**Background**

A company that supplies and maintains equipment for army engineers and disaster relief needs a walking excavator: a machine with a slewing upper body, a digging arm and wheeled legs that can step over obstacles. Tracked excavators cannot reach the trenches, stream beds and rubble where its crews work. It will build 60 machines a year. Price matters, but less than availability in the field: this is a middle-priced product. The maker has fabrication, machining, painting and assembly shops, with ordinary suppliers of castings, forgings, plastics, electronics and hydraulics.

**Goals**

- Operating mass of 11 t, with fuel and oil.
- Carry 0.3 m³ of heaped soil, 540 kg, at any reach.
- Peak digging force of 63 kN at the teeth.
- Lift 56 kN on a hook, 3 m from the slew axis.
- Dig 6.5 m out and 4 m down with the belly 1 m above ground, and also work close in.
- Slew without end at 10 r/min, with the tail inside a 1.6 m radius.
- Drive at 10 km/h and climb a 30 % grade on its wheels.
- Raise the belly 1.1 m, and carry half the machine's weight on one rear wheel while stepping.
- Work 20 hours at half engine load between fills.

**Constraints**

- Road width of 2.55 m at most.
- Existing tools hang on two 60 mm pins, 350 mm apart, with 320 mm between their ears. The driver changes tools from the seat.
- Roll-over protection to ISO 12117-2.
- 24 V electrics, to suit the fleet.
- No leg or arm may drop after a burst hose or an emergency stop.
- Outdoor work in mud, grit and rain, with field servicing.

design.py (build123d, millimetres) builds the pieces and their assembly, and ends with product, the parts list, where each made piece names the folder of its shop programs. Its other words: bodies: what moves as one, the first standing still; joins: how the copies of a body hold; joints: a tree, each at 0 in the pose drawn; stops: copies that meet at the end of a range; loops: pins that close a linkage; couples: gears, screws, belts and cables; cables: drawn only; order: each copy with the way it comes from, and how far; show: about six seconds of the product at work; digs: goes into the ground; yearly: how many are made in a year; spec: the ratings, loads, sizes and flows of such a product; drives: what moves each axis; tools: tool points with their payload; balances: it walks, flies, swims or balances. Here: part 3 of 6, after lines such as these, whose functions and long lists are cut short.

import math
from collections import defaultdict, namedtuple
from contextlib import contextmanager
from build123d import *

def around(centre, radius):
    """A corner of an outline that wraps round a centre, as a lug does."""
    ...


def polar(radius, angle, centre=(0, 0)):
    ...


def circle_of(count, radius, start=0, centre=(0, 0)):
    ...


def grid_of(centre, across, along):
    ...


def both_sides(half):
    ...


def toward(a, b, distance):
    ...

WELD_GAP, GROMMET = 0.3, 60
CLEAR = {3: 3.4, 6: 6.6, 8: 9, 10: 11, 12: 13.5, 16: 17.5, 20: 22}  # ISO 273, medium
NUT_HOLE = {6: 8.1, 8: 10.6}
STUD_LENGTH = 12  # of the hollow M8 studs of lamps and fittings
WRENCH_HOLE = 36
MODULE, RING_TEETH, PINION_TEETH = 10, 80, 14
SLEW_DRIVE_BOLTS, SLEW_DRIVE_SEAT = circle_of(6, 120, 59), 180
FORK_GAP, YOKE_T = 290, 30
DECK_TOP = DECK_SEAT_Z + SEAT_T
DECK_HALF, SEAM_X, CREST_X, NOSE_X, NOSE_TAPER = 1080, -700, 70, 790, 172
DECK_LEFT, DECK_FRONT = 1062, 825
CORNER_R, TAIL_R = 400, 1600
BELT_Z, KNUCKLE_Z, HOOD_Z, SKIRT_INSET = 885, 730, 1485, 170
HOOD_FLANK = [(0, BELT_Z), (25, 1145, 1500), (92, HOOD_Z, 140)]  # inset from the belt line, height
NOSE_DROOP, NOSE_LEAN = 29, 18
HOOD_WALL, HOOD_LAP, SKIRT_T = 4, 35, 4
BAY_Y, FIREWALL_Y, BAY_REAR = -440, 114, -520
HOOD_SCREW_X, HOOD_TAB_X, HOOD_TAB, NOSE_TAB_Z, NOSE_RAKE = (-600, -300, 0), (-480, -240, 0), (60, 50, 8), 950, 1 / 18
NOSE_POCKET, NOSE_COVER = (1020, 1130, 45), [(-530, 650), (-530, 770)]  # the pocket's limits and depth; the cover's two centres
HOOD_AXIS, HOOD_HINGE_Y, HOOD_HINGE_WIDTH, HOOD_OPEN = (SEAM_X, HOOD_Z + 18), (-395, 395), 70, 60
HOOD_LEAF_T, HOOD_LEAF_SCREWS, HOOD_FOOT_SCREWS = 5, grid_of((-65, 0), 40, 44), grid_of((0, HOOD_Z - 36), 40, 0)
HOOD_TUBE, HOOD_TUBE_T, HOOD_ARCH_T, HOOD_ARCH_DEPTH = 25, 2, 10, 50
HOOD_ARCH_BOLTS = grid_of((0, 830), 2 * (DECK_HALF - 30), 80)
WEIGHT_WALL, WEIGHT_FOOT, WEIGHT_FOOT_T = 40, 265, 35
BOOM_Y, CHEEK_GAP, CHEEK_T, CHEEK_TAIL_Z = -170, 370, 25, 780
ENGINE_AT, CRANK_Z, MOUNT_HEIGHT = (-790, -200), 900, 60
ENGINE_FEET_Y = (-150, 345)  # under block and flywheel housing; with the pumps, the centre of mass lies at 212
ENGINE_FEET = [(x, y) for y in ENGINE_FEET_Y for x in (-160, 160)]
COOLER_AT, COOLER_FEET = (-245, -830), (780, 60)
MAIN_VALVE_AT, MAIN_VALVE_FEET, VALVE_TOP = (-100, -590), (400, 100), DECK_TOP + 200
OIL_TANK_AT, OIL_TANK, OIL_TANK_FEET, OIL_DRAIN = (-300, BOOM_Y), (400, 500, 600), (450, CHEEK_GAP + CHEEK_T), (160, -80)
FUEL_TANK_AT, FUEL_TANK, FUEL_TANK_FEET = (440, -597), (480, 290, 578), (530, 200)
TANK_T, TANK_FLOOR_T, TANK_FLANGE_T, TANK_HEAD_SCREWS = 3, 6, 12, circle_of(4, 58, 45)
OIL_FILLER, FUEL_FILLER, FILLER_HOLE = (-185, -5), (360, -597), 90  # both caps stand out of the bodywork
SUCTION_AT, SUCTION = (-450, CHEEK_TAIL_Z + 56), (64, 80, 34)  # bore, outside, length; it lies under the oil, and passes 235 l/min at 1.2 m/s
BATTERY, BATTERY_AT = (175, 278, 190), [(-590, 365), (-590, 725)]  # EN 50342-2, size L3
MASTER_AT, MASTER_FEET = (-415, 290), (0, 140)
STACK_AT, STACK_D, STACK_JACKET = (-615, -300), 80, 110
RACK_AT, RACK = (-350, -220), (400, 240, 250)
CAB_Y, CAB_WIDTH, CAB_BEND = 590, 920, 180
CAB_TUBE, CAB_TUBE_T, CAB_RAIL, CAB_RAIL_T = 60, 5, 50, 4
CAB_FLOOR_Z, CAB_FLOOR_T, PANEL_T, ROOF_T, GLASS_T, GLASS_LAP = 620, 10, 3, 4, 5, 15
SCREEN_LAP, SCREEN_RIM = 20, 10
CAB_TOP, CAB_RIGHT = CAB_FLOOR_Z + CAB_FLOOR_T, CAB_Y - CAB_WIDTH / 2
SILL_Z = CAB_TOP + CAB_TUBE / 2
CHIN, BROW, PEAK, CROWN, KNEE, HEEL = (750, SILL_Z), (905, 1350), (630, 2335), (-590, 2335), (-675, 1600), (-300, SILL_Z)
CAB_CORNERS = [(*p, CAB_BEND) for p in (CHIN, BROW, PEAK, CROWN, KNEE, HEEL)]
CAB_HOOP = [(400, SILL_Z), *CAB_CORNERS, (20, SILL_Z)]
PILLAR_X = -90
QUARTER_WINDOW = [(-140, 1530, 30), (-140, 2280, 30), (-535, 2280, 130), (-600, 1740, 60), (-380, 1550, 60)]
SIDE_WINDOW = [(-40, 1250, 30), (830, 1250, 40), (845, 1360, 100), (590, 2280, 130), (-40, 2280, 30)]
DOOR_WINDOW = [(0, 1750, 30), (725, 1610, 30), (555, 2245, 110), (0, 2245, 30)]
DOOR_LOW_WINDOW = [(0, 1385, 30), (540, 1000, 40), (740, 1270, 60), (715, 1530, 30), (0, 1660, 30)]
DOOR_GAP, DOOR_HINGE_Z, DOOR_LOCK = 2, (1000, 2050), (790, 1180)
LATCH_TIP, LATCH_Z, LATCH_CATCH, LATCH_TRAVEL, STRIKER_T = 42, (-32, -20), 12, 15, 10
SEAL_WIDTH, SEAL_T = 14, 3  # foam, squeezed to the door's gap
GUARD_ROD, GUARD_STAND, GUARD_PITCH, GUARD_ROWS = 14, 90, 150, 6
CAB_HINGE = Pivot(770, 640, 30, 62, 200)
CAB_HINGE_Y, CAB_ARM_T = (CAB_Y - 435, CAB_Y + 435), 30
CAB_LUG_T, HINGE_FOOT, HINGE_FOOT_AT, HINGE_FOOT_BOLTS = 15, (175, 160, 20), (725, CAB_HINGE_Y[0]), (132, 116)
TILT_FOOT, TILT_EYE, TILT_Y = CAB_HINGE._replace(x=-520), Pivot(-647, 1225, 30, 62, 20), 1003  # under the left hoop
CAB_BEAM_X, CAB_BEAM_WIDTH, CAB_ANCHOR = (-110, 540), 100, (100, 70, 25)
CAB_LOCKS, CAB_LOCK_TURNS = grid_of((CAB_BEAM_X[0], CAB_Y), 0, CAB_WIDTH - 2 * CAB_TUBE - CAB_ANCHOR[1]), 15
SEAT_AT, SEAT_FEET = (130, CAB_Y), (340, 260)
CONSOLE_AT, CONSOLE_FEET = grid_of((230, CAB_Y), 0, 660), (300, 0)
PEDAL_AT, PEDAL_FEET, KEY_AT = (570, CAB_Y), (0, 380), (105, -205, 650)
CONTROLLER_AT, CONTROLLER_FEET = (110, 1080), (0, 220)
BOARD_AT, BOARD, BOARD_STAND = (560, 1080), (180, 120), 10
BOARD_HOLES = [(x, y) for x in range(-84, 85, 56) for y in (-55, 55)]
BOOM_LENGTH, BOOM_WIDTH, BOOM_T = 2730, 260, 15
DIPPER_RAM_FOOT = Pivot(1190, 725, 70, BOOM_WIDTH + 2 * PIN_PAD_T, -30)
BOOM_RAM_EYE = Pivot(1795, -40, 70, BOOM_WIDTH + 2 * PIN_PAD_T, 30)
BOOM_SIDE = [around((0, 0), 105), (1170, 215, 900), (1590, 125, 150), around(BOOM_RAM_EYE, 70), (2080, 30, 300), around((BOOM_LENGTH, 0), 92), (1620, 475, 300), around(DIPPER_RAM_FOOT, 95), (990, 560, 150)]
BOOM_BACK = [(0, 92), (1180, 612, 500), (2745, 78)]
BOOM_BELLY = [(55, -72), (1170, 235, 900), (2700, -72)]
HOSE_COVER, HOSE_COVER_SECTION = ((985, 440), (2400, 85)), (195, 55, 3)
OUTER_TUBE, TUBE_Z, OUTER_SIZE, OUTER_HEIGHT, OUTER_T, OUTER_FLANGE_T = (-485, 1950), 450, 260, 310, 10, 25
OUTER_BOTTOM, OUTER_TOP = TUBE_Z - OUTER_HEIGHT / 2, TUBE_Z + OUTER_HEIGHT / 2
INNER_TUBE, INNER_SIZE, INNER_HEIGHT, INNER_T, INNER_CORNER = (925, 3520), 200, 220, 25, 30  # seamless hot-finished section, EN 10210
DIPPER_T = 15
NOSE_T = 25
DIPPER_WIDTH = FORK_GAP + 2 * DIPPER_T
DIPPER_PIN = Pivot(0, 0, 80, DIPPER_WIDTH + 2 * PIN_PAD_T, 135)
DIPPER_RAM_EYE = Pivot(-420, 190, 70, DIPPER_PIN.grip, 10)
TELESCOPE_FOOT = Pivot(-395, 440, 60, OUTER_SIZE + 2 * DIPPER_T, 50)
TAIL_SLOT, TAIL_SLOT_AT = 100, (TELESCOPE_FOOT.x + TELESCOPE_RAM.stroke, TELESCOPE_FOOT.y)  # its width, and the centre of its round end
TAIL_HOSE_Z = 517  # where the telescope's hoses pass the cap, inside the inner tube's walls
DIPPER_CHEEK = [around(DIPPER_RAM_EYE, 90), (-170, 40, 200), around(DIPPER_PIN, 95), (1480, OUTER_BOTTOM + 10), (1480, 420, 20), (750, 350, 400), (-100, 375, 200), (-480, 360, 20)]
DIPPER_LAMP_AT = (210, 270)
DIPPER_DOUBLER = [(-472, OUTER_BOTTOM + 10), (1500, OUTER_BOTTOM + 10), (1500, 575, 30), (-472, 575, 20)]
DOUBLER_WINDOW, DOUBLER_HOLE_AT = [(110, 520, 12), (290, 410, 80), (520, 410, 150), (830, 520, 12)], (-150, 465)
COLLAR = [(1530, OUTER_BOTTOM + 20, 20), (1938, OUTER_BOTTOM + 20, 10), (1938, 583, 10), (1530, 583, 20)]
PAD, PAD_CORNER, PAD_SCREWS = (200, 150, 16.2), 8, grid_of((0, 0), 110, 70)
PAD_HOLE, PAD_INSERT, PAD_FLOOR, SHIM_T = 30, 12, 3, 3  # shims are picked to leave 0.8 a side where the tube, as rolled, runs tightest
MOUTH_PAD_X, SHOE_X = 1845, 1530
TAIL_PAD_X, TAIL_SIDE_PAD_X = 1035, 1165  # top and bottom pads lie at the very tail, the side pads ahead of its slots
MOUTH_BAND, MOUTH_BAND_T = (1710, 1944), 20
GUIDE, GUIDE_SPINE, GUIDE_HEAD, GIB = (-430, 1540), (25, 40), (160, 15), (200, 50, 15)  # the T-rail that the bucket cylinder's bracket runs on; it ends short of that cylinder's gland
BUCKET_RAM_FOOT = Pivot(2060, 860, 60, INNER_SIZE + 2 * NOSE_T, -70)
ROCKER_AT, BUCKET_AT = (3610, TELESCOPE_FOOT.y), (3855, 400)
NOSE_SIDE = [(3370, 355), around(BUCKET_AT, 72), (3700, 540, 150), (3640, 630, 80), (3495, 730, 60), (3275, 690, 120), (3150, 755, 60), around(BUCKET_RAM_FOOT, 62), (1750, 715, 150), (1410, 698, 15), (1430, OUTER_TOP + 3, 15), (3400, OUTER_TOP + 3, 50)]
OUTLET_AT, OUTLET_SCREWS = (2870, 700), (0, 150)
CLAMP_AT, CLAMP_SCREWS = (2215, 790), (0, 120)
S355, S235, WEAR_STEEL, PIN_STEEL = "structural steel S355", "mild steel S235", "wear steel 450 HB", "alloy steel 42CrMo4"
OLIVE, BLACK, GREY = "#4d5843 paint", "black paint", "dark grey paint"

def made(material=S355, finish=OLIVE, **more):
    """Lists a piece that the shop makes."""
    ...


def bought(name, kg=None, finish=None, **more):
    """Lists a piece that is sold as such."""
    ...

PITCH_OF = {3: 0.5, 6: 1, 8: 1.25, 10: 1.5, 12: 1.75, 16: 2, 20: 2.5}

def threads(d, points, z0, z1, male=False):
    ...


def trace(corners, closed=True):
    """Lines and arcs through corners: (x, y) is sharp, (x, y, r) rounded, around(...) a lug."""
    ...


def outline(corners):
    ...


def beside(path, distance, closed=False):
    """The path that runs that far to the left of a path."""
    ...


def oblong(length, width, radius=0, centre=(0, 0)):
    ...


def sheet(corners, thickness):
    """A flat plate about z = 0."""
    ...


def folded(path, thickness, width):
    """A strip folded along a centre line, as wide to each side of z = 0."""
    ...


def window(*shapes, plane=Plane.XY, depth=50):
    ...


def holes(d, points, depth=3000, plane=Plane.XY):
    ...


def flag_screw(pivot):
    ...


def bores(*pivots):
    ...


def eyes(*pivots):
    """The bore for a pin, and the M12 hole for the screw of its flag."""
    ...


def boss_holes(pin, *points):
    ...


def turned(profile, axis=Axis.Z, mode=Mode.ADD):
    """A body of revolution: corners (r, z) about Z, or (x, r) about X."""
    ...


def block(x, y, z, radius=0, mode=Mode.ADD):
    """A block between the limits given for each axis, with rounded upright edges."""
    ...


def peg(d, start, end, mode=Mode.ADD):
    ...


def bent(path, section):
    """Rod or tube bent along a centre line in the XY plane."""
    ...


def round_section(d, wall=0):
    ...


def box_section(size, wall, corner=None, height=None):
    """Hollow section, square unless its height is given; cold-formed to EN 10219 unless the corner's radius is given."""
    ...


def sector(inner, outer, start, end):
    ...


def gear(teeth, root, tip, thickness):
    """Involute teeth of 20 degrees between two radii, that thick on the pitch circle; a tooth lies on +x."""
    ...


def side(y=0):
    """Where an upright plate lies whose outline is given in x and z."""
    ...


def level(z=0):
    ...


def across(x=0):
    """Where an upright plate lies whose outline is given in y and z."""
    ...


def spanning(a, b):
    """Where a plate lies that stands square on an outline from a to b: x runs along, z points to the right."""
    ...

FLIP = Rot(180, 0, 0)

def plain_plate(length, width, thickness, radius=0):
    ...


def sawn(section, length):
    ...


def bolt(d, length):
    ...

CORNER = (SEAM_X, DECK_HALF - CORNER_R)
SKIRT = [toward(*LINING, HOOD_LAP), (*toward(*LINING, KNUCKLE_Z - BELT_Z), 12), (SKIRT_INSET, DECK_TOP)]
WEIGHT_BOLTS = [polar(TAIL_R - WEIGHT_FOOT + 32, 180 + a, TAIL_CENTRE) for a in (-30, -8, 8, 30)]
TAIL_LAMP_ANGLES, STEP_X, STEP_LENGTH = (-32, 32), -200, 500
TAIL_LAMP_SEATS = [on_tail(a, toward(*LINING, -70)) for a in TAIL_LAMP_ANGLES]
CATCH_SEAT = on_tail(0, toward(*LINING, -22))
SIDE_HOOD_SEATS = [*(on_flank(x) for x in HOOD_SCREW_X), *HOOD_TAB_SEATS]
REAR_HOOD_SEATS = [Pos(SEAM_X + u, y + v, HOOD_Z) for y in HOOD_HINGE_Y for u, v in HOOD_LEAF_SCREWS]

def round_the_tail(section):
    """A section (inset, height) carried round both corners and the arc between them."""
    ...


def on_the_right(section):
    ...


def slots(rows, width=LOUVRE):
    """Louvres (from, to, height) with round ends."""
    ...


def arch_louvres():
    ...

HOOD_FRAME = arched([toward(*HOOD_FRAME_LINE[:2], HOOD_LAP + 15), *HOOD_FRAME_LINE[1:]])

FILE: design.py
HOOD_FRAME_X, HINGE_PAD = -3 - HOOD_TUBE / 2, (-100, -3 - HOOD_TUBE)  # from the seam


@made(S235, BLACK)
def make_hood_frame():
    with BuildPart() as piece:
        bent(HOOD_FRAME, box_section(HOOD_TUBE, HOOD_TUBE_T))
    return piece.part


@made(S235, BLACK)
def make_hinge_pad():
    with BuildPart() as piece:
        sheet(between(HINGE_PAD, HOOD_HINGE_WIDTH + 30), HOOD_TAB[2])
        holes(6, HOOD_LEAF_SCREWS)
    return piece.part


HOOD_HINGE = f"counterbalanced friction hinge, 30 Nm, with a stop at {HOOD_OPEN} degrees"


@bought(HOOD_HINGE, 0.55, BLACK, material="steel")
def make_hood_hinge_foot():
    """About z; y is up."""
    half = HOOD_HINGE_WIDTH / 2
    with BuildPart() as piece:
        block((HOOD_ARCH_T, HOOD_ARCH_T + 10), (-70, 0), (-half, half))
        Cylinder(14, HOOD_HINGE_WIDTH)
        Cylinder(14.5, 40.4, mode=Mode.SUBTRACT)
        Cylinder(5, HOOD_HINGE_WIDTH)
        holes(CLEAR[8], [(z - HOOD_AXIS[1], u) for u, z in HOOD_FOOT_SCREWS], plane=Plane.YZ)
    return piece.part


@bought(HOOD_HINGE, 0.45, BLACK, material="steel")
def make_hood_hinge_leaf():
    half, flap = HOOD_HINGE_WIDTH / 2, (HOOD_Z - HOOD_AXIS[1], HOOD_Z - HOOD_AXIS[1] + HOOD_LEAF_T)
    with BuildPart() as piece:
        Cylinder(14, 40)
        block((-20, 0), flap, (-20, 20))
        block((HINGE_PAD[0], -20), flap, (-half, half))
        sheet([(0, 0), polar(20, HOOD_OPEN), polar(20, HOOD_OPEN + 35)], 40)
        Hole(5.05)
        holes(CLEAR[6], HOOD_LEAF_SCREWS, plane=Plane.XZ)
    return piece.part


def bow(span, height, radius=50):
    return [(-span / 2, 0), (-span / 2, height, radius), (span / 2, height, radius), (span / 2, 0)]


RAIL_D, RAIL_T = 25, 2.5
STEP_RAIL, RACK_HOOP, GUARD_BOW = bow(STEP_LENGTH, 100), bow(RACK[0], RACK[2]), bow(CAB_WIDTH - 44, GUARD_STAND, 45)


def hoop_of(path, d, wall=0):
    with BuildPart() as piece:
        bent(path, round_section(d, wall))
    return piece.part


@made(S235)
def make_step_rail():
    return hoop_of(STEP_RAIL, RAIL_D, RAIL_T)


@made(S235)
def make_step_stay():
    reach = STEP_RAIL[1][1]
    with BuildPart() as piece:
        sheet([(-20, 0), (20, 0), (10, reach), (-10, reach)], 6)
        holes(RAIL_D, [(0, reach)])
    return piece.part


@made(S235)
def make_rack_hoop():
    return hoop_of(RACK_HOOP, RAIL_D, RAIL_T)


@made(S235)
def make_rack_shelf():
    return plain_plate(RACK[0], RACK[1] + 50, PANEL_T, 20)


WEIGHT_OUTSIDE = [(*SKIRT[0], 4), SKIRT[1][:2], (*SKIRT[2], 10)]

WEIGHT_INSIDE = [(WEIGHT_FOOT, DECK_TOP, 5), (WEIGHT_FOOT - 2, DECK_TOP + WEIGHT_FOOT_T, 5), (SKIRT_INSET + 20, DECK_TOP + WEIGHT_FOOT_T, 30), (WEIGHT_WALL + 6, KNUCKLE_Z + 10, 30), (WEIGHT_WALL, SKIRT[0][1], 5)]
WEIGHT_SEATS = [*((seat, WEIGHT_WALL + 10) for seat in (*TAIL_LAMP_SEATS, CATCH_SEAT)), *((across(SEAM_X) * Pos(*at), 19) for at in HOOD_ARCH_BOLTS)]  # M8, and the depth drilled


@made("cast iron")
def make_counterweight():
    """The tail of the skirt: a thick shell with a foot for its bolts."""
    with BuildPart() as piece:
        round_the_tail(WEIGHT_OUTSIDE + WEIGHT_INSIDE)
        holes(CLEAR[16], WEIGHT_BOLTS)
        for seat, depth in WEIGHT_SEATS:
            holes(8, [(0, 0)], 16, Plane(seat))
            holes(6.8, [(0, 0)], depth, Plane(seat))
    return piece.part


def tail_hood_body(wall=0, down=0):
    """The rear hood's outside, or with a wall the room under it."""
    flank = beside([toward(*HOOD_FLANK[:2], -down), *HOOD_FLANK[1:], (CORNER_R, HOOD_Z)], -wall)
    with BuildPart() as body:
        round_the_tail([*flank, (CORNER_R, flank[0][1])])
        extrude(Plane.XY.offset(flank[0][1]) * outline(both_sides([CORNER, (SEAM_X - 260, 420)])), amount=flank[-1][1] - flank[0][1])
    return body.part


@made("ASA", "#4d5843 plastic")
def make_rear_hood():
    with BuildPart() as piece:
        add(tail_hood_body())
        add(tail_hood_body(HOOD_WALL, 10), mode=Mode.SUBTRACT)
        for seat in REAR_HOOD_SEATS:
            holes(CLEAR[6], [(0, 0)], 10, Plane(seat))
    return piece.part


def side_hood_body(wall=0, beyond=0):
    """The flank runs straight to the crest, then droops and narrows to the nose."""
    flank = beside([toward(*HOOD_FLANK[:2], -40), *HOOD_FLANK[1:], (DECK_HALF + BAY_Y + 60, HOOD_Z)], -wall)
    lean = Vector(0, *polar(1, NOSE_LEAN))
    hinge = Axis((CREST_X, -DECK_HALF, BELT_Z - 50), lean)
    section = across(CREST_X) * outline(on_the_right([*flank, (flank[-1][0], BELT_Z + 230)]))
    front = NOSE_X - wall
    with BuildPart() as body:
        extrude(section, amount=SEAM_X - CREST_X - 100)
        revolve(section, hinge, NOSE_DROOP)
        extrude(section.rotate(hinge, NOSE_DROOP), amount=1000)
        extrude(Plane.XY.offset(BELT_Z - 30) * outline([(SEAM_X - 100, 20 - DECK_HALF), (CREST_X, 20 - DECK_HALF), (CREST_X + 560, BAY_Y + 60), (SEAM_X - 100, BAY_Y + 60)]), amount=90)
        extrude(Plane.XY.offset(BELT_Z) * outline([(SEAM_X - 100, 80 - DECK_HALF), (CREST_X + 200, 120 - DECK_HALF), (CREST_X + 560, BAY_Y + 60), (SEAM_X - 100, BAY_Y + 60)]), amount=260)
        limits = [(SEAM_X + 3 - beyond, BELT_Z - beyond), (front + beyond * NOSE_RAKE, BELT_Z - beyond), (front - 720 * NOSE_RAKE, BELT_Z + 720), (SEAM_X + 3 - beyond, BELT_Z + 720)]
        extrude(side(BAY_Y - SKIRT_T / 2 - 1 + beyond) * outline(limits), amount=1000, mode=Mode.INTERSECT)
        nose = body.faces().sort_by(Axis.X)[-1]
        fillet([e for e in nose.edges() if e.center().Z > BELT_Z + 1 and e.center().Y < BAY_Y - 20], 24 - wall)
    return body.part


@made("ASA", "#4d5843 plastic")
def make_side_hood():
    with BuildPart() as piece:
        add(side_hood_body())
        add(side_hood_body(HOOD_WALL, 20), mode=Mode.SUBTRACT)
        window(*slots(arch_louvres()), plane=Plane(side(-DECK_HALF)), depth=200)
        for seat in SIDE_HOOD_SEATS:
            holes(CLEAR[8], [(0, 0)], 10, Plane(seat))
        holes(FILLER_HOLE, [FUEL_FILLER])
        block((NOSE_X - 25, NOSE_X), (BAY_Y - NOSE_POCKET[2], BAY_Y), NOSE_POCKET[:2], mode=Mode.SUBTRACT)
    return piece.part


def lamp(width, height, depth):
    with BuildPart() as piece:
        block((-width / 2, width / 2), (-height / 2, height / 2), (0, depth), 15)
        fillet(piece.edges().group_by(Axis.Z)[-1], 8)
        peg(8, (0, 0, 0), (0, 0, -STUD_LENGTH))
    return piece.part


STUD = threads(8, [(0, 0)], 0, -STUD_LENGTH, male=True)


@bought("tail lamp LED 24 V 4 W, M8 stud", 0.3, "#c8501e plastic", threads=STUD)
def make_tail_lamp():
    return lamp(100, 90, 35)


HOOD_LATCH = "turn latch with sprung detent and handle, M8 stud"


@bought(HOOD_LATCH, 0.04, "zinc steel", threads=STUD)
def make_catch_post():
    with BuildPart() as piece:
        turned([(0, -STUD_LENGTH), (4, -STUD_LENGTH), (4, 0), (15, 0), (15, HOOD_WALL), (6, HOOD_WALL), (6, 14), (9, 14), (9, 18), (0, 18)])
    return piece.part


@bought(HOOD_LATCH, 0.12, "black plastic")
def make_hood_catch():
    """Its tongue lies over the hood's edge, which swings outward as it opens."""
    low = HOOD_WALL + 0.1
    with BuildPart() as piece:
        block((-70, 70), (-15, 15), (low, 22), 8)
        block((-15, 15), (0, 50), (low, 12), 6)
        turned([(0, 0), (6.1, 0), (6.1, 13.9), (9.1, 13.9), (9.1, 22), (0, 22)], mode=Mode.SUBTRACT)
    return piece.part


# ------------------------------------------------------------------ Power unit

SLEW_DRIVE = "slew drive: piston motor, wet spring brake, planetary gearbox 20:1, pinion module 10, 14 teeth"


@bought(SLEW_DRIVE, 75, GREY)
def make_slew_motor():
    with BuildPart() as piece:
        turned([(40.1, -36), (88, -36), (89.8, -34), (89.8, 0), (145, 0), (145, 20), (100, 20), (100, 200), (75, 215), (75, 330), (0, 330), (0, 90.2), (55.2, 90.2), (55.2, 59.8), (40.1, 59.8)])
        block((-60, 60), (-70, 70), (330, 390), 10)
        holes(CLEAR[16], SLEW_DRIVE_BOLTS)
    return piece.part


@bought(SLEW_DRIVE, 14, "steel")
def make_slew_pinion():
    pitch = MODULE * PINION_TEETH / 2
    with BuildPart() as piece:
        turned([(0, -52), (40, -52), (40, 60), (55, 60), (55, 90), (0, 90)])
        extrude(level(-52) * gear(PINION_TEETH, pitch - 0.85 * MODULE, pitch + 1.25 * MODULE, 17.8), amount=-73)
    return piece.part


ENGINE_Z = DECK_TOP + MOUNT_HEIGHT
CRANK, BELL_Y = CRANK_Z - ENGINE_Z, 400
BELL_BOLTS = circle_of(12, 214.3, 15)  # SAE J617 No. 3 housing
BELL_FACE = Pos(0, BELL_Y, CRANK) * Rot(-90, 0, 0)
SILENCER_AT = (STACK_AT[0] - ENGINE_AT[0], 0, 600)
SUCTION_Y = OIL_TANK_AT[1] + OIL_TANK[1] / 2 + SUCTION[2] - 2 * TANK_T


@bought("diesel engine, 4 cylinders, 3.9 l, 93 kW at 2200 r/min, with lagged manifold and turbocharger, 24 V starter and 70 A alternator", 390, GREY,
        threads=[{"male": False, "d": 10, "pitch": 1.5, "from": [x, BELL_Y, CRANK - z], "to": [x, BELL_Y - 25, CRANK - z]} for x, z in BELL_BOLTS] + threads(10, grid_of(SILENCER_AT, 0, 440), 600, 580))
def make_engine():
    """Across the tail, flywheel to the left; it stands on z = 0."""
    with BuildPart() as piece:
        profile = [(110, -20, 20), (125, 150), (155, 190), (155, 330), (105, 400), (105, 600), (70, 600), (65, 715, 20)]
        extrude(side(290) * outline([*profile, *((-p[0], *p[1:]) for p in reversed(profile))]), amount=620)
        peg(452, (0, 290, CRANK), (0, BELL_Y, CRANK))  # flywheel housing
        peg(190, (0, -330, CRANK), (0, -400, CRANK))  # damper pulley
        peg(110, (0, -330, 480), (0, -400, 480))  # water pump
        peg(140, (160, -380, 440), (160, -200, 440))  # alternator
        peg(110, (190, 60, 300), (190, 290, 300))  # starter
        peg(95, (-145, -120, 400), (-145, -120, 580))  # oil filter
        block((100, 200), (-240, 240), (540, 600), 15)  # exhaust manifold
        peg(170, (-40, 285, 590), (-40, 380, 590))  # turbocharger
        peg(90, (-40, 380, 590), (-40, 440, 590))
        peg(210, (-40, 440, 600), (-40, 820, 600))  # air cleaner
        for y in ENGINE_FEET_Y:
            block((-195, 195), (y - 35, y + 35), (0, 10), 15)
            block((-135, 135), (y - 20, y + 20), (10, 100))
        holes(CLEAR[12], ENGINE_FEET, 10)
        holes(10, BELL_BOLTS, 25, Plane(BELL_FACE))
        holes(10, grid_of(SILENCER_AT, 0, 440), 20, Plane.XY.offset(600))
    return piece.part


@bought("captive rubber engine mount 80 x 60, 3 kN, M12 stud and nut", 0.8, "black rubber", threads=threads(12, [(0, 0)], 0, -16, male=True) + threads(12, [(0, 0)], MOUNT_HEIGHT, MOUNT_HEIGHT - 20))
def make_engine_mount():
    with BuildPart() as piece:
        turned([(0, -16), (6, -16), (6, 0), (40, 0), (34, MOUNT_HEIGHT / 2, 60), (40, MOUNT_HEIGHT), (6, MOUNT_HEIGHT), (6, MOUNT_HEIGHT - 20), (0, MOUNT_HEIGHT - 20)])
    return piece.part


@bought("pump set on SAE 3 bell with coupling: travel 140 l/min 400 bar with cut-off solenoid 24 V 1 A, work 190 l/min 300 bar, gear pump 45 l/min", 135, BLACK)
def make_pumps():
    with BuildPart() as piece:
        turned([(0, 0), (226, 0), (226, 10), (180, 10), (100, 55), (0, 55)])
        block((-95, 95), (-95, 105), (55, 270), 35)
        block((-85, 85), (-85, 95), (270, 480), 40)
        block((-50, 50), (-60, 60), (480, 580), 25)
        holes(CLEAR[10], BELL_BOLTS)
    return piece.part


@bought("exhaust silencer 160 x 400 in an insulating jacket", 12, "steel")
def make_silencer():
    outlet = STACK_AT[1] - ENGINE_AT[1]
    with BuildPart() as piece:
        block((-25, 25), (-238, 238), (0, 10), 8)
        peg(160, (0, -200, 88), (0, 200, 88))
        peg(STACK_D - 4, (0, outlet, 120), (0, outlet, 210))
        peg(STACK_D - 8, (0, outlet, 100), (0, outlet, 210), Mode.SUBTRACT)
        holes(CLEAR[10], grid_of((0, 0), 0, 440))
    return piece.part


@bought("exhaust tail pipe 80 with band clamp, in a 15 mm insulating jacket", 4, "stainless steel")
def make_tail_pipe():
    with BuildPart() as piece:
        bent([(0, 0), (0, 450, 90), (-110, 520)], round_section(STACK_D, 2))
        extrude(side(380) * round_section(STACK_JACKET, (STACK_JACKET - STACK_D) / 2 + 1), amount=355)
    return piece.part


@bought("cooler pack for water, oil and charge air, with hydraulic fan", 85, BLACK)
def make_cooler():
    half = COOLER_FEET[0] / 2
    with BuildPart() as piece:
        block((-half - 20, half + 20), (-50, 50), (0, 10), 8)
        block((25 - half, half - 25), (-50, 50), (10, 780), 8)
        peg(540, (30, 50, 480), (30, 110, 480))
        peg(520, (30, 55, 480), (30, 110, 480), Mode.SUBTRACT)
        peg(110, (30, 50, 480), (30, 190, 480))
        for k in range(7):
            extrude(side(95) * Pos(30, 480) * sector(50, 250, 360 * k / 7, 360 * k / 7 + 30), amount=8, dir=(0, -1, 0))
        holes(CLEAR[12], grid_of((0, 0), *COOLER_FEET))
    return piece.part


@bought("main valve, 8 load-sensing sections with pilot cut-off and CAN driver, 24 V 6 A, 350 bar", 85, GREY)
def make_main_valve():
    with BuildPart() as piece:
        block((-220, 220), (-75, 75), (0, 10), 8)
        block((-178, 178), (-75, 75), (10, 200), 6)
        for x in range(-154, 155, 44):
            peg(36, (x, -56, 200), (x, -56, 280))
        holes(CLEAR[12], grid_of((0, 0), *MAIN_VALVE_FEET))
    return piece.part


def tank_floor(size, feet, drains=()):
    with BuildPart() as piece:
        sheet(oblong(feet[0] + 30, size[1] + 16, 10), TANK_FLOOR_T)
        holes(CLEAR[12], grid_of((0, 0), *feet))
        for at in drains:
            holes(16, [at])
    return piece.part


def tank_wall(size):
    """Two of these angles close the four sides."""
    x, y = (size[0] - TANK_T) / 2, (size[1] - TANK_T) / 2
    with BuildPart() as piece:
        folded([(TANK_T / 2 - x, y), (x, y, 8), (x, -y)], TANK_T, size[2])
    return piece.part


def tank_lid(size, at, filler):
    with BuildPart() as piece:
        sheet(oblong(size[0] + 10, size[1] + 10, 10), TANK_FLOOR_T)
        holes(80, [(filler[0] - at[0], filler[1] - at[1])])
    return piece.part


@made(S235, BLACK)
def make_tank_flange():
    """Welded on the lid, which shuts its tapped holes from below."""
    with BuildPart() as piece:
        Cylinder(78, TANK_FLANGE_T)
        Hole(41)
        holes(8, TANK_HEAD_SCREWS)
    return piece.part


@made(S235, BLACK)
def make_oil_tank_floor():
    return tank_floor(OIL_TANK, OIL_TANK_FEET, [OIL_DRAIN])


@made(S235, BLACK)
def make_oil_tank_wall():
    return tank_wall(OIL_TANK)


@made(S235, BLACK)
def make_suction_wall():
    with BuildPart() as piece:
        add(tank_wall(OIL_TANK))
        holes(SUCTION[1] + WELD_GAP, [(SUCTION_AT[0] - OIL_TANK_AT[0], SUCTION_AT[1] - CHEEK_TAIL_Z - TANK_FLOOR_T - OIL_TANK[2] / 2)], plane=Plane.XZ)
    return piece.part


@made(S235, BLACK)
def make_suction_socket():
    return sawn(round_section(SUCTION[1], (SUCTION[1] - SUCTION[0]) / 2), SUCTION[2])


@bought("oil drain valve M16 with seal and cap", 0.08, "zinc steel", threads=threads(16, [(0, 0)], 0, -8, male=True))
def make_drain_valve():
    with BuildPart() as piece:
        add(bolt(16, 8))
        peg(20, (0, 0, 10), (0, 0, 26))
    return piece.part


@made(S235, BLACK)
def make_oil_tank_lid():
    return tank_lid(OIL_TANK, OIL_TANK_AT, OIL_FILLER)


@made(S235, BLACK)
def make_fuel_tank_floor():
    return tank_floor(FUEL_TANK, FUEL_TANK_FEET)


@made(S235, BLACK)
def make_fuel_tank_wall():
    return tank_wall(FUEL_TANK)


@made(S235, BLACK)
def make_fuel_tank_lid():
    return tank_lid(FUEL_TANK, FUEL_TANK_AT, FUEL_FILLER)


def tank_head(inside, height):
    """Flange, ported body, filler neck and cap, over the outline of what hangs in the tank."""
    with BuildPart() as piece:
        turned([*inside, (39.5, 0), (72, 0), (72, 10), (42, 10), (42, 64), (28, 64), (28, height - 24), (38, height - 24), (38, height, 5), (0, height)])
        holes(CLEAR[8], TANK_HEAD_SCREWS)
    return piece.part


@bought("fuel tank head with seal, filler neck, vented cap, suction pipe, level sensor and transfer pump 24 V 2 A", 4, "aluminium")
def make_tank_head():
    return tank_head([(0, -540), (20, -540), (20, -220), (39.5, -220)], 265)


@bought("tank-top return filter 250 l/min with seal, filler neck, breather cap and level sensor", 5, "aluminium")
def make_return_filter():
    return tank_head([(0, -480), (39.5, -480)], 115)


@bought("starter battery 12 V 70 Ah, EN 50342 L3", 18, "black plastic")
def make_battery():
    with BuildPart() as piece:
        block((-BATTERY[0] / 2, BATTERY[0] / 2), (-BATTERY[1] / 2, BATTERY[1] / 2), (0, BATTERY[2]), 8)
        chamfer(piece.edges().group_by(Axis.Z)[-1], 5)
        for y in (-110, 110):
            block((35, 90), (y - 30, y + 30), (BATTERY[2] - 22, BATTERY[2]), mode=Mode.SUBTRACT)
            peg(18, (60, y, BATTERY[2] - 22), (60, y, BATTERY[2] - 3))
    return piece.part


@bought("battery master relay 24 V 250 A with start relay, a 60 A fuse for the cab's feed and an unswitched 5 A fuse for the key", 0.8, "black plastic")
def make_master_relay():
    with BuildPart() as piece:
        block((-16, 16), (-85, 85), (0, 6), 8)
        block((-32, 32), (-55, 55), (0, 80), 8)
        holes(CLEAR[10], grid_of((0, 0), *MASTER_FEET))
    return piece.part


@made(S235)
def make_battery_ledge():
    return plain_plate(200, 30, 6)


@made(S235, BLACK)
def make_battery_strap():
    half, low, top = BATTERY[1] / 2 + 2, PANEL_T / 2, BATTERY[2] + PANEL_T / 2
    with BuildPart() as piece:
        folded([(-half - 37, low), (-half, low, 5.5), (-half, top, 5.5), (half, top, 5.5), (half, low, 5.5), (half + 37, low)], PANEL_T, 50)
        holes(CLEAR[10], grid_of((0, 0), BATTERY[1] + 50, 0), plane=Plane.XZ)
    return piece.part


# ------------------------------------------------------------------ Cab

CAB_INSIDE, GLASS_WIDTH, SKIN_WIDTH = CAB_WIDTH - 2 * CAB_TUBE, CAB_WIDTH - 80, CAB_WIDTH - 24
Corners = namedtuple("Corners", "chin brow peak crown knee heel")


def cab_line(out):
    """The cab's corners, that far outside the hoop's centre line."""
    return Corners(*beside(CAB_CORNERS, -out, closed=True))


SKIN, SKIN_FACE = (cab_line(CAB_TUBE / 2 + out) for out in (ROOF_T / 2, ROOF_T))
CAB_FLOOR = (-165, 590)
ROOF_Z = PEAK[1] + CAB_TUBE / 2 + ROOF_T
WINDSCREEN = (toward(SKIN.brow, SKIN.peak, 55), toward(SKIN.peak, SKIN.brow, 190))  # a screen's frame runs from skin to skin
LOW_SCREEN = (toward(SKIN.chin, SKIN.brow, 250), toward(SKIN.brow, SKIN.chin, 55))
REAR_SCREEN = (toward(SKIN.crown, SKIN.knee, 210), toward(SKIN.knee, SKIN.crown, 80))
INDICATOR_SEAT = spanning(toward(SKIN_FACE.brow, SKIN_FACE.chin, 200), SKIN_FACE.brow)
INDICATORS = grid_of((0, 0), 0, CAB_WIDTH - CAB_TUBE)
WIPER_SEAT = spanning(SKIN.chin, toward(SKIN.chin, SKIN.brow, 430)) * Pos(0, 260, ROOF_T / 2)
WORK_LAMPS, AERIAL_AT = grid_of((25, CAB_Y), 860, 770), (450, CAB_Y - 300)
MIRROR_AT, VENT_AT, VENT_FEET, ROOF_GUARD_X = (300, CAB_Y + 385), (-290, CAB_Y - 130), (0, 440), (-120, 130, 380)
ROOF_STUDS, MIRROR_STUDS = [*WORK_LAMPS, AERIAL_AT, *grid_of(VENT_AT, *VENT_FEET)], [(-60, 0), (0, 0)]
MIRROR_FOOT = [(MIRROR_AT[0] + x, MIRROR_AT[1] + y) for x, y in MIRROR_STUDS]
DOOR_AXIS, DOOR_OPEN, BUFFER_AT = (PILLAR_X + 12, CAB_Y + CAB_WIDTH / 2 + 18), 175, (-530, 1620)
SHEET_LINE, DOOR_LINE = cab_line(18), cab_line(-5)
DOOR_EDGE = [(DOOR_AXIS[0] + 8, DOOR_LINE.chin[1], 20), *DOOR_LINE[:3], (DOOR_AXIS[0] + 8, DOOR_LINE.peak[1], 20)]
HANDRAIL_FEET, HANDRAIL_D = [toward(cab_line(9).brow, cab_line(9).peak, distance) for distance in (80, 640)], 20
HANDRAIL = bow(math.dist(*HANDRAIL_FEET), 80, 40)


@made()
def make_cab_hoop():
    with BuildPart() as piece:
        bent(CAB_HOOP, box_section(CAB_TUBE, CAB_TUBE_T))
        holes(NUT_HOLE[8], [(0, 0)], CAB_TUBE + 10, Plane(INDICATOR_SEAT))
    return piece.part


@made()
def make_cab_rail():
    return sawn(box_section(CAB_RAIL, CAB_RAIL_T), CAB_INSIDE)


@made()
def make_cab_pillar():
    return sawn(box_section(CAB_TUBE, CAB_TUBE_T), PEAK[1] - SILL_Z - CAB_TUBE)


@made()
def make_cab_sill():
    return sawn(box_section(CAB_TUBE, CAB_TUBE_T), CAB_HOOP[0][0] - CAB_HOOP[-1][0] - WELD_GAP)


@made()
def make_cab_floor():
    with BuildPart() as piece:
        sheet(oblong(CAB_FLOOR[1] - CAB_FLOOR[0], CAB_WIDTH, 5, (sum(CAB_FLOOR) / 2, CAB_Y)), CAB_FLOOR_T)
        holes(10, grid_of(SEAT_AT, *SEAT_FEET) + grid_of(PEDAL_AT, *PEDAL_FEET) + [p for at in CONSOLE_AT for p in grid_of(at, *CONSOLE_FEET)])
        holes(CLEAR[20], CAB_LOCKS)
    return piece.part


@made()
def make_cab_roof():
    with BuildPart() as piece:
        folded([WINDSCREEN[1], SKIN.peak, SKIN.crown, REAR_SCREEN[0]], ROOF_T, SKIN_WIDTH)
        holes(CLEAR[8], [(x, CAB_Y - y) for x, y in ROOF_STUDS + MIRROR_FOOT], plane=Plane.XZ)
        holes(120, [(VENT_AT[0], CAB_Y - VENT_AT[1])], plane=Plane.XZ)
    return piece.part


@made(S235)
def make_cab_chin():
    with BuildPart() as piece:
        folded([(CAB_FLOOR[1] + 0.2, SKIN.chin[1]), SKIN.chin, LOW_SCREEN[0]], ROOF_T, CAB_HINGE_Y[1] - CAB_HINGE_Y[0] - CAB_ARM_T - 4)
        holes(CLEAR[8], [(0, 0)], 10, Plane(WIPER_SEAT))
    return piece.part


@made(S235)
def make_cab_brow():
    with BuildPart() as piece:
        folded([LOW_SCREEN[1], SKIN.brow, WINDSCREEN[0]], ROOF_T, SKIN_WIDTH)
    return piece.part


@made(S235)
def make_cab_back():
    with BuildPart() as piece:
        folded([REAR_SCREEN[1], SKIN.knee, SKIN.heel, (CAB_FLOOR[0] - 0.2, SKIN.heel[1])], ROOF_T, SKIN_WIDTH)
    return piece.part


LOOM_HOLES = [(330, 800), (560, 800)]  # signals and lamps; power
WALL_SCREWS = grid_of(CONTROLLER_AT, *CONTROLLER_FEET) + grid_of(BOARD_AT, BOARD[0] + 44, 0)


@made(S235)
def make_cab_side():
    with BuildPart() as piece:
        sheet(list(SHEET_LINE), PANEL_T)
        window(SIDE_WINDOW, QUARTER_WINDOW)
        holes(GROMMET, LOOM_HOLES)
        holes(3, [(BOARD_AT[0] + x, BOARD_AT[1] + y) for x, y in BOARD_HOLES])
        holes(NUT_HOLE[6], WALL_SCREWS)
    return piece.part


@made(S235)
def make_cab_quarter():
    with BuildPart() as piece:
        sheet([(PILLAR_X - 10, SHEET_LINE.crown[1]), *SHEET_LINE[3:], (PILLAR_X - 10, SHEET_LINE.heel[1])], PANEL_T)
        window(QUARTER_WINDOW)
        holes(NUT_HOLE[6], [BUFFER_AT])
    return piece.part


@made(S235)
def make_door():
    with BuildPart() as piece:
        sheet(DOOR_EDGE, ROOF_T)
        window(DOOR_WINDOW, DOOR_LOW_WINDOW, oblong(74, 82, 6, (DOOR_LOCK[0] - 11, DOOR_LOCK[1])))
        holes(NUT_HOLE[6], grid_of(DOOR_LOCK, 0, 110))
    return piece.part


def pane(opening):
    """Bonded over its opening."""
    turn = sum(a[0] * b[1] - a[1] * b[0] for a, b in zip(opening, opening[1:] + opening[:1]))
    with BuildPart() as piece:
        sheet(beside(opening, -math.copysign(GLASS_LAP, turn), closed=True), GLASS_T)
    return piece.part


def screen_pane(ends):
    return plain_plate(math.dist(*ends) - 2 * SCREEN_RIM, GLASS_WIDTH, GLASS_T, 10)


def screen_frame(ends):
    """The pane is bonded on it all round."""
    sheet(oblong(math.dist(*ends) - WELD_GAP, SKIN_WIDTH), ROOF_T)
    window(oblong(math.dist(*ends) - 2 * (SCREEN_RIM + SCREEN_LAP), GLASS_WIDTH - 2 * SCREEN_LAP, 20))


@made(S235)
def make_windscreen_frame():
    with BuildPart() as piece:
        screen_frame(WINDSCREEN)
    return piece.part


@made(S235)
def make_low_screen_frame():
    with BuildPart() as piece:
        screen_frame(LOW_SCREEN)
        holes(NUT_HOLE[8], INDICATORS, plane=Plane(spanning(*LOW_SCREEN).inverse() * INDICATOR_SEAT))
    return piece.part


@made(S235)
def make_rear_screen_frame():
    with BuildPart() as piece:
        screen_frame(REAR_SCREEN)
    return piece.part


def glass(where, kg):
    return bought(f"toughened safety glass {GLASS_T} mm, {where}", kg, "clear", material="glass")


@glass("windscreen", 8.4)
def make_windscreen():
    return screen_pane(WINDSCREEN)


@glass("lower screen", 4.5)
def make_low_screen():
    return screen_pane(LOW_SCREEN)


@glass("rear screen", 5)
def make_rear_screen():
    return screen_pane(REAR_SCREEN)


@glass("side", 10.5)
def make_side_pane():
    return pane(SIDE_WINDOW)


@glass("quarter", 4)
def make_quarter_pane():
    return pane(QUARTER_WINDOW)


@glass("door, upper", 5)
def make_door_pane():
    return pane(DOOR_WINDOW)


@glass("door, lower", 4.4)
def make_low_door_pane():
    return pane(DOOR_LOW_WINDOW)


DOOR_HINGE = "weld-on hinge 20 x 120"


@bought(DOOR_HINGE, 0.2, OLIVE, material="steel")
def make_hinge_post():
    with BuildPart() as piece:
        turned([(0, -60), (10, -60), (10, 0), (5, 0), (5, 40), (7, 40), (7, 46), (0, 46)])
        block((-12, 0), (-18, 0), (-60, -2))
    return piece.part


@bought(DOOR_HINGE, 0.2, OLIVE, material="steel")
def make_hinge_leaf():
    with BuildPart() as piece:
        turned([(5.05, 0.05), (10, 0.05), (10, 60), (0, 60), (0, 46.1), (7.1, 46.1), (7.1, 39.9), (5.05, 39.9)])
        block((0, 55), (DOOR_GAP + ROOF_T - 18, -7.5), (2, 60))
    return piece.part


DOOR_LATCH = "paddle slam latch with sprung bolt, inside release and lock"


@bought(DOOR_LATCH, 0.55, "black plastic")
def make_door_lock():
    room = (LATCH_Z[0] - 0.1, LATCH_Z[1] + 0.1)
    with BuildPart() as piece:
        extrude(outline(both_sides([(35, 68, 10), (-25, 68, 10), (-54, 46, 6)])), amount=6)
        block((-25, 25), (-40, 40), (-35, 0), 6)
        block((-18, 18), (-30, 10), (-15, 6), 6, Mode.SUBTRACT)
        block((4.9 - LATCH_TRAVEL, 13.1), (-13.1, 13.1), room, mode=Mode.SUBTRACT)
        block((13, 25), (-10.1, 10.1), room, mode=Mode.SUBTRACT)
        holes(CLEAR[6], grid_of((0, 0), 0, 110))
    return piece.part


@bought(DOOR_LATCH, 0.06, "zinc steel")
def make_latch_bolt():
    back, face = LATCH_Z
    with BuildPart() as piece:
        block((5, 13), (-13, 13), LATCH_Z)
        extrude(side(10) * outline([(13, back), (LATCH_TIP - LATCH_TRAVEL, back), (LATCH_TIP, face - 1), (LATCH_TIP, face), (13, face)]), amount=20)
    return piece.part


@made()
def make_striker():
    inside, edge = cab_line(-CAB_TUBE / 2), DOOR_LOCK[0] + LATCH_TIP - LATCH_CATCH
    low, high = (toward(inside.brow, inside.chin, distance) for distance in (200, 130))
    with BuildPart() as piece:
        sheet([low, high, (edge, high[1], 4), (edge, low[1], 4)], STRIKER_T)
    return piece.part


@bought("self-adhesive EPDM foam strip 14 x 3", 0.04, "black rubber", material="foam")
def make_door_seal():
    with BuildPart() as piece:
        sheet(DOOR_EDGE, SEAL_T)
        window(beside(DOOR_EDGE, SEAL_WIDTH, closed=True))
    return piece.part


@bought("rubber-coated magnetic door holder, 200 N, M6 stud", 0.06, "black rubber", threads=threads(6, [(0, 0)], 0, -8, male=True))
def make_door_buffer():
    shut = math.radians(180 - DOOR_OPEN)
    height = 18 - PANEL_T + (DOOR_AXIS[0] - BUFFER_AT[0] - 14) * math.tan(shut) - (18 - DOOR_GAP - ROOF_T) / math.cos(shut)
    with BuildPart() as piece:
        turned([(0, -8), (3, -8), (3, 0), (20, 0), (14, height), (0, height)])
    return piece.part


@made(S235)
def make_guard_bow():
    return hoop_of(GUARD_BOW, GUARD_ROD)


@made(S235)
def make_handrail():
    return hoop_of(HANDRAIL, HANDRAIL_D, RAIL_T)


@made(S235)
def make_front_guard_rod():
    return sawn(round_section(GUARD_ROD), (GUARD_ROWS - 1) * GUARD_PITCH + 40)


@made(S235)
def make_roof_guard_rod():
    return sawn(round_section(GUARD_ROD), ROOF_GUARD_X[-1] - ROOF_GUARD_X[0] + 160)


@bought("work lamp LED 24 V 40 W on stalk, M8 stud", 0.9, "black plastic", threads=STUD)
def make_work_lamp():
    with BuildPart() as piece:
        peg(8, (0, 0, 0), (0, 0, -STUD_LENGTH))
        peg(26, (0, 0, 0), (0, 0, 34))
        peg(18, (0, 0, 20), (200, 0, 20))
        extrude(across(190) * outline(oblong(100, 90, 20, (0, 50))), amount=70)
        extrude(across(256) * outline(oblong(86, 76, 14, (0, 50))), amount=4, mode=Mode.SUBTRACT)
    return piece.part


@bought("indicator lamp 24 V 21 W, M8 stud", 0.25, "#e07820 plastic", threads=STUD)
def make_indicator():
    with BuildPart() as piece:
        turned([(0, -STUD_LENGTH), (4, -STUD_LENGTH), (4, 0), (8, 0), (8, 12), (42, 20), (42, 70, 20), (0, 76)])
    return piece.part


@bought("mirror on arm, foot with two M8 studs", 1.2, "black plastic", threads=threads(8, MIRROR_STUDS, 0, -STUD_LENGTH, male=True))
def make_mirror():
    with BuildPart() as piece:
        extrude(outline([around(at, 15) for at in MIRROR_STUDS]), amount=6)
        for at in MIRROR_STUDS:
            peg(8, (*at, 0), (*at, -STUD_LENGTH))
        peg(26, (0, 0, 0), (0, 0, 34))
        peg(16, (0, 0, 20), (0, 130, 20))
        peg(18, (-10, 120, 20), (520, 120, 20))
        peg(16, (505, 120, 20), (505, 120, -120))
        extrude(across(485) * outline(oblong(150, 240, 35, (130, -220))), amount=40)
    return piece.part


@bought("whip aerial for the radio control, M8 stud", 0.1, "black plastic", threads=STUD)
def make_aerial():
    with BuildPart() as piece:
        turned([(0, -STUD_LENGTH), (4, -STUD_LENGTH), (4, 0), (16, 0), (8, 40), (4, 45), (3, 240), (0, 240)])
    return piece.part


@bought("wiper 24 V 30 W with twin arm, M8 stud", 1.5, "black plastic", threads=STUD)
def make_wiper():
    with BuildPart() as piece:
        peg(8, (0, 0, 0), (0, 0, -STUD_LENGTH))
        block((-28, 28), (-40, 40), (0, 40), 10)
        for y in (-18, 18):
            peg(12, (0, y, 25), (430, y + 90, 25))
        block((405, 440), (60, 120), (GLASS_T + 2, 34), 5)
    return piece.part


@bought("roof ventilator 24 V 60 W", 6, OLIVE)
def make_ventilator():
    with BuildPart() as piece:
        block((-85, 85), (-200, 200), (0, 130), 40)
        fillet(piece.edges().group_by(Axis.Z)[-1], 25)
        block((-25, 25), (-235, 235), (0, 8), 8)
        holes(CLEAR[8], grid_of((0, 0), *VENT_FEET))
    return piece.part


@bought("suspension seat with belt", 32, "dark grey plastic")
def make_seat():
    with BuildPart() as piece:
        block((-190, 190), (-150, 150), (0, 10), 15)
        block((-140, 140), (-120, 120), (10, 320), 30)
        extrude(side(235) * outline([(-200, 300, 30), (270, 310, 30), (280, 430, 45), (-130, 400, 50), (-240, 1000, 40), (-340, 985, 40)]), amount=470)
        extrude(side(120) * outline([(-320, 970), (-250, 980), (-250, 1180, 35), (-350, 1170, 35)]), amount=240)
        holes(CLEAR[10], grid_of((0, 0), *SEAT_FEET), 10)
    return piece.part


@bought("control console with multifunction CAN handle, and two-pole safety lever and emergency stop switches, 24 V 2 W", 7, "black plastic")
def make_console():
    with BuildPart() as piece:
        block((-170, 170), (-40, 40), (0, 10), 10)
        extrude(side(55) * outline([(-110, 10), (110, 10), (110, 400, 40), (260, 470, 20), (250, 560, 20), (-110, 600, 30)]), amount=110)
        peg(22, (200, 0, 550), (215, 0, 650))
        peg(48, (213, 0, 640), (232, 0, 750))
        peg(40, (60, 0, 570), (60, 0, 615))
        holes(CLEAR[10], grid_of((0, 0), *CONSOLE_FEET), 10)
    return piece.part


KEY_SEAT, KEY_THREAD = Plane(KEY_AT, (0, 0, 1), (-1, 0, 0)).location, 35

@bought("pedal unit, three CAN pedals and display on a post, 24 V 10 W", 8, "black plastic",
        threads=[{"male": False, "d": 20, "pitch": PITCH_OF[20], "from": list(KEY_AT), "to": [KEY_AT[0] + KEY_THREAD, *KEY_AT[1:]]}])
def make_pedals():
    with BuildPart() as piece:
        block((-45, 15), (-230, 210), (0, 10), 8)
        for y in (-110, 0, 110):
            extrude(side(y + 35) * outline([(-40, 10), (10, 10), (130, 150, 5), (115, 165, 5)]), amount=70)
        peg(22, (-25, -215, 5), (120, -270, 640))
        block((105, 140), (-360, -180), (620, 760), 10)
        holes(CLEAR[10], grid_of((0, 0), *PEDAL_FEET), 10)
        holes(20, [(0, 0)], KEY_THREAD, Plane(KEY_SEAT))
    return piece.part


@bought("key switch off, run, start, 24 V 10 A", 0.12, "zinc steel", threads=threads(20, [(0, 0)], 0, -KEY_THREAD, male=True))
def make_key_switch():
    with BuildPart() as piece:
        turned([(0, -KEY_THREAD), (10, -KEY_THREAD), (10, 0), (15, 0), (13, 6), (0, 6)])
        block((-12, 12), (-1.5, 1.5), (6, 32))
    return piece.part


@bought("mobile controller with CAN, tilt sensor and radio receiver, 24 V 12 W", 1.5, "aluminium")
def make_controller():
    with BuildPart() as piece:
        block((-70, 70), (-122, 122), (0, 6), 10)
        block((-70, 70), (-95, 95), (6, 45), 10)
        block((70, 90), (-50, 50), (10, 40), 3)
        holes(CLEAR[6], grid_of((0, 0), *CONTROLLER_FEET))
    return piece.part


@made("FR4", "green plastic")
def make_relay_board():
    with BuildPart() as piece:
        extrude(outline(oblong(*BOARD)), amount=1.6)
        holes(3.2, BOARD_HOLES)
    return piece.part


@bought("hexagon spacer M3 x 10, male and female", 0.002, "brass", threads=threads(3, [(0, 0)], 0, -5, male=True) + threads(3, [(0, 0)], BOARD_STAND, BOARD_STAND - 6))
def make_board_spacer():
    with BuildPart() as piece:
        with BuildSketch():
            RegularPolygon(2.75, 6, major_radius=False)
        extrude(amount=BOARD_STAND)
        peg(3, (0, 0, 0), (0, 0, -5))
        holes(3, [(0, 0)], 6, Plane.XY.offset(BOARD_STAND))
    return piece.part


@made("PA12", "black plastic")
def make_board_cover():
    x, y = BOARD[0] / 2 + 10, BOARD[1] / 2 + 10
    with BuildPart() as piece:
        block((-x, x), (-y, y), (0, 45), 6)
        block((-x - 24, x + 24), (-12, 12), (0, 6), 6)
        block((3 - x, x - 3), (3 - y, y - 3), (0, 42), 3, Mode.SUBTRACT)
        block((10 - x, x - 10), (-y, 0), (0, 28), mode=Mode.SUBTRACT)  # the looms leave downward
        block((-x, 0), (20 - y, y - 20), (12, 30), mode=Mode.SUBTRACT)  # and the supply comes in from the front
        holes(CLEAR[6], grid_of((0, 0), BOARD[0] + 44, 0))
    return piece.part


def cab_beam(x, start):
    """Welded across the deck under the cab's floor: takes the cab's load in to the slewing ring."""
    sheet(oblong(CAB_BEAM_WIDTH, DECK_LEFT - start, centre=(x, (DECK_LEFT + start) / 2)), CAB_FLOOR_Z - DECK_TOP)


@made()
def make_cab_rest():
    with BuildPart() as piece:
        cab_beam(CAB_BEAM_X[0], CAB_RIGHT)
        holes(20, CAB_LOCKS)
    return piece.part


@made()
def make_cab_beam():
    with BuildPart() as piece:
        cab_beam(CAB_BEAM_X[1], BOOM_Y + CHEEK_GAP / 2 + CHEEK_T)
    return piece.part


@made()
def make_cab_anchor():
    """Welded to hoop and floor at the foot of a pillar."""
    with BuildPart() as piece:
        sheet(oblong(*CAB_ANCHOR[:2]), CAB_ANCHOR[2])
        holes(CLEAR[20], [(0, 0)])
    return piece.part


@made()
def make_cab_hinge_foot():
    """The right hinge is bolted on, as the boom cylinder's pin is drawn out across its place."""
    with BuildPart() as piece:
        sheet(oblong(*HINGE_FOOT[:2], 10), HINGE_FOOT[2])
        holes(CLEAR[16], grid_of((0, 0), *HINGE_FOOT_BOLTS))
    return piece.part


def deck_lug(pivot, foot=DECK_TOP):
    with BuildPart() as piece:
        sheet([(pivot.x - 130, foot), (pivot.x + 34, foot), around(pivot, 34)], CAB_LUG_T)
        eyes(pivot)
    return piece.part


@made()
def make_cab_hinge_lug():
    return deck_lug(CAB_HINGE, DECK_TOP + HINGE_FOOT[2])


@made()
def make_tilt_foot_lug():
    """A second pair is the cab's left hinge."""
    return deck_lug(TILT_FOOT)


@made()
def make_cab_hinge_arm():
    """Cradles the bend of a hoop."""
    bend = trace(CAB_HOOP, closed=False).edges().filter_by(GeomType.CIRCLE).sort_by_distance(CHIN)[0].arc_center
    with BuildPart() as piece:
        sheet([(650, 700), (650, CAB_FLOOR_Z - 8, 10), around(CAB_HINGE, 34), (822, 775, 10), (760, 800)], CAB_ARM_T)
        holes(2 * CAB_BEND + CAB_TUBE, [(bend.X, bend.Y)])
        bores(CAB_HINGE)
    return piece.part


@made()
def make_tilt_eye_lug():
    with BuildPart() as piece:
        sheet([toward(SKIN_FACE.knee, SKIN_FACE.heel, 260), around(TILT_EYE, 34), toward(SKIN_FACE.knee, SKIN_FACE.heel, 480)], CAB_LUG_T)
        eyes(TILT_EYE)
    return piece.part


# ------------------------------------------------------------------ Boom and telescopic dipper

BOOM_INSIDE, OUTER_INSIDE = BOOM_WIDTH - 2 * BOOM_T, OUTER_SIZE - 2 * OUTER_T
DIPPER_BELLY = ((230, -20), (1380, OUTER_BOTTOM - 7))
BRACKET_FLOOR = (SHOE_X - PAD[0] / 2 - 10, 2730)
DIPPER_LAMP_SEAT = side(DIPPER_WIDTH / 2) * Pos(*DIPPER_LAMP_AT) * FLIP


def between(limits, width):
    return oblong(limits[1] - limits[0], width, centre=(sum(limits) / 2, 0))


def pad_screws(x):
    return [(x + u, v) for u, v in PAD_SCREWS]


@made()
def make_boom_side():
    with BuildPart() as piece:
        sheet(BOOM_SIDE, BOOM_T)
        boss_holes(80, (0, 0), (BOOM_LENGTH, 0))
        bores(DIPPER_RAM_FOOT, BOOM_RAM_EYE)
    return piece.part


@made()
def make_boom_back():
    with BuildPart() as piece:
        folded(BOOM_BACK, BOOM_T, BOOM_INSIDE)
    return piece.part


@made()
def make_boom_belly():
    with BuildPart() as piece:
        folded(BOOM_BELLY, BOOM_T, BOOM_INSIDE)
    return piece.part


@made()
def make_boom_baffle():
    return plain_plate(340, BOOM_INSIDE, 8, 20)


@made(S235)
def make_hose_cover():
    height, depth, wall = HOSE_COVER_SECTION
    with BuildPart() as piece:
        folded([(-height / 2, 0), (-height / 2, depth, 8), (height / 2, depth, 8), (height / 2, 0)], wall, round(math.dist(*HOSE_COVER)) / 2 - 1)
    return piece.part


def dipper_wall(width, thickness):
    sheet(between(OUTER_TUBE, width), thickness)
    holes(CLEAR[10], pad_screws(MOUTH_PAD_X))


@made()
def make_dipper_flange():
    with BuildPart() as piece:
        dipper_wall(OUTER_INSIDE, OUTER_FLANGE_T)
    return piece.part


@made()
def make_dipper_web():
    with BuildPart() as piece:
        dipper_wall(OUTER_HEIGHT, OUTER_T)
        foot = TELESCOPE_FOOT._replace(y=TELESCOPE_FOOT.y - TUBE_Z)
        holes(foot.d, [foot])
        holes(CLEAR[12], [flag_screw(foot)])
    return piece.part


@made()
def make_dipper_doubler():
    with BuildPart() as piece:
        sheet(DIPPER_DOUBLER, DIPPER_T)
        window(DOUBLER_WINDOW)
        eyes(TELESCOPE_FOOT)
        holes(30, [DOUBLER_HOLE_AT])
    return piece.part


@made()
def make_dipper_cheek():
    with BuildPart() as piece:
        sheet(DIPPER_CHEEK, DIPPER_T)
        bores(DIPPER_PIN, DIPPER_RAM_EYE)
        holes(8, [DIPPER_LAMP_AT])
    return piece.part


@made()
def make_dipper_belly():
    return plain_plate(math.dist(*DIPPER_BELLY), FORK_GAP, 8)


@bought("side work lamp LED 24 V 20 W, M8 stud", 0.5, "black plastic", threads=STUD)
def make_dipper_lamp():
    return lamp(80, 110, 75)


@made()
def make_mouth_collar():
    with BuildPart() as piece:
        sheet(COLLAR, DIPPER_T)
        holes(36, [(x, TUBE_Z + y) for x, y in pad_screws(MOUTH_PAD_X)])
    return piece.part


def mouth_band(width):
    """Backs a flange where the mouth's pad presses on it."""
    with BuildPart() as piece:
        sheet(between(MOUTH_BAND, width), MOUTH_BAND_T)
        holes(CLEAR[10], pad_screws(MOUTH_PAD_X))
    return piece.part


@made()
def make_mouth_strap():
    return mouth_band(OUTER_SIZE + 2 * DIPPER_T)


@made()
def make_mouth_bridge():
    return mouth_band(INNER_SIZE - 16)


@made()
def make_dipper_cap():
    with BuildPart() as piece:
        sheet(oblong(OUTER_SIZE - 10, OUTER_HEIGHT - 16, 5), 8)
        window(oblong(90, 50, 20, (0, TAIL_HOSE_Z - TUBE_Z)))
        holes(WRENCH_HOLE, [(0, TELESCOPE_FOOT.y - TUBE_Z)])  # for the grease gun
    return piece.part


@made("PA6", "white plastic")
def make_slide_pad():
    """Its back is at z = 0."""
    with BuildPart() as piece:
        extrude(outline(oblong(*PAD[:2], PAD_CORNER)), amount=PAD[2])
        holes(PAD_HOLE, PAD_SCREWS)
    return piece.part


@made("stainless steel 304", "stainless steel")
def make_pad_shim():
    """Changed for a thicker one to take up tolerance and wear."""
    with BuildPart() as piece:
        sheet(oblong(*PAD[:2], PAD_CORNER), SHIM_T)
        holes(CLEAR[10], PAD_SCREWS)
    return piece.part


@made()
def make_guide_spine():
    return plain_plate(GUIDE[1] - GUIDE[0], *GUIDE_SPINE[::-1])


@made()
def make_guide_head():
    return plain_plate(GUIDE[1] - GUIDE[0], *GUIDE_HEAD, 20)


@made(WEAR_STEEL)
def make_gib():
    """Hooks under the greased rail, and holds the bracket down when the bucket cylinder pulls."""
    return plain_plate(*GIB)


@made(finish="#77704f paint")
def make_inner_tube():
    """Along z, about its middle. Drawn in, its slotted tail straddles the sleeves of the cylinder's pin."""
    middle, slot = sum(INNER_TUBE) / 2, TAIL_SLOT_AT[1] - TUBE_Z
    with BuildPart() as piece:
        extrude(box_section(INNER_SIZE, INNER_T, INNER_CORNER, INNER_HEIGHT), amount=INNER_TUBE[1] - middle, both=True)
        window([around((slot, x - middle), TAIL_SLOT / 2) for x in (INNER_TUBE[0], TAIL_SLOT_AT[0])], plane=Plane.YZ, depth=INNER_SIZE)
        for plane, pad in ((Plane.XZ, TAIL_PAD_X), (Plane.YZ, TAIL_SIDE_PAD_X)):
            holes(10, [(y, x - middle) for x, y in pad_screws(pad)], plane=plane)
    return piece.part


@made()
def make_nose_side():
    """Carries the bucket, and reaches back over the outer tube as the bracket of its cylinder."""
    with BuildPart() as piece:
        sheet(NOSE_SIDE, NOSE_T)
        boss_holes(60, ROCKER_AT, BUCKET_AT)
        eyes(BUCKET_RAM_FOOT)
        holes(10, grid_of(OUTLET_AT, *OUTLET_SCREWS) + grid_of(CLAMP_AT, *CLAMP_SCREWS))
    return piece.part


@made()
def make_bracket_floor():
    with BuildPart() as piece:
        sheet(between(BRACKET_FLOOR, INNER_SIZE), OUTER_T)
        holes(CLEAR[10], pad_screws(SHOE_X))
        holes(36, pad_screws(MOUTH_PAD_X))  # for the socket that fits the top pad
    return piece.part


@bought("outlet block with four quick couplings, 350 bar", 5, "zinc steel")
def make_outlet_block():
    with BuildPart() as piece:
        block((-35, 35), (-90, 90), (0, 38), 4)
        for y in (-48, -16, 16, 48):
            peg(28, (35, y, 20), (130, y, 20))
            peg(24, (-35, y, 20), (-70, y, 20))
        holes(CLEAR[10], grid_of((0, 0), *OUTLET_SCREWS))
    return piece.part
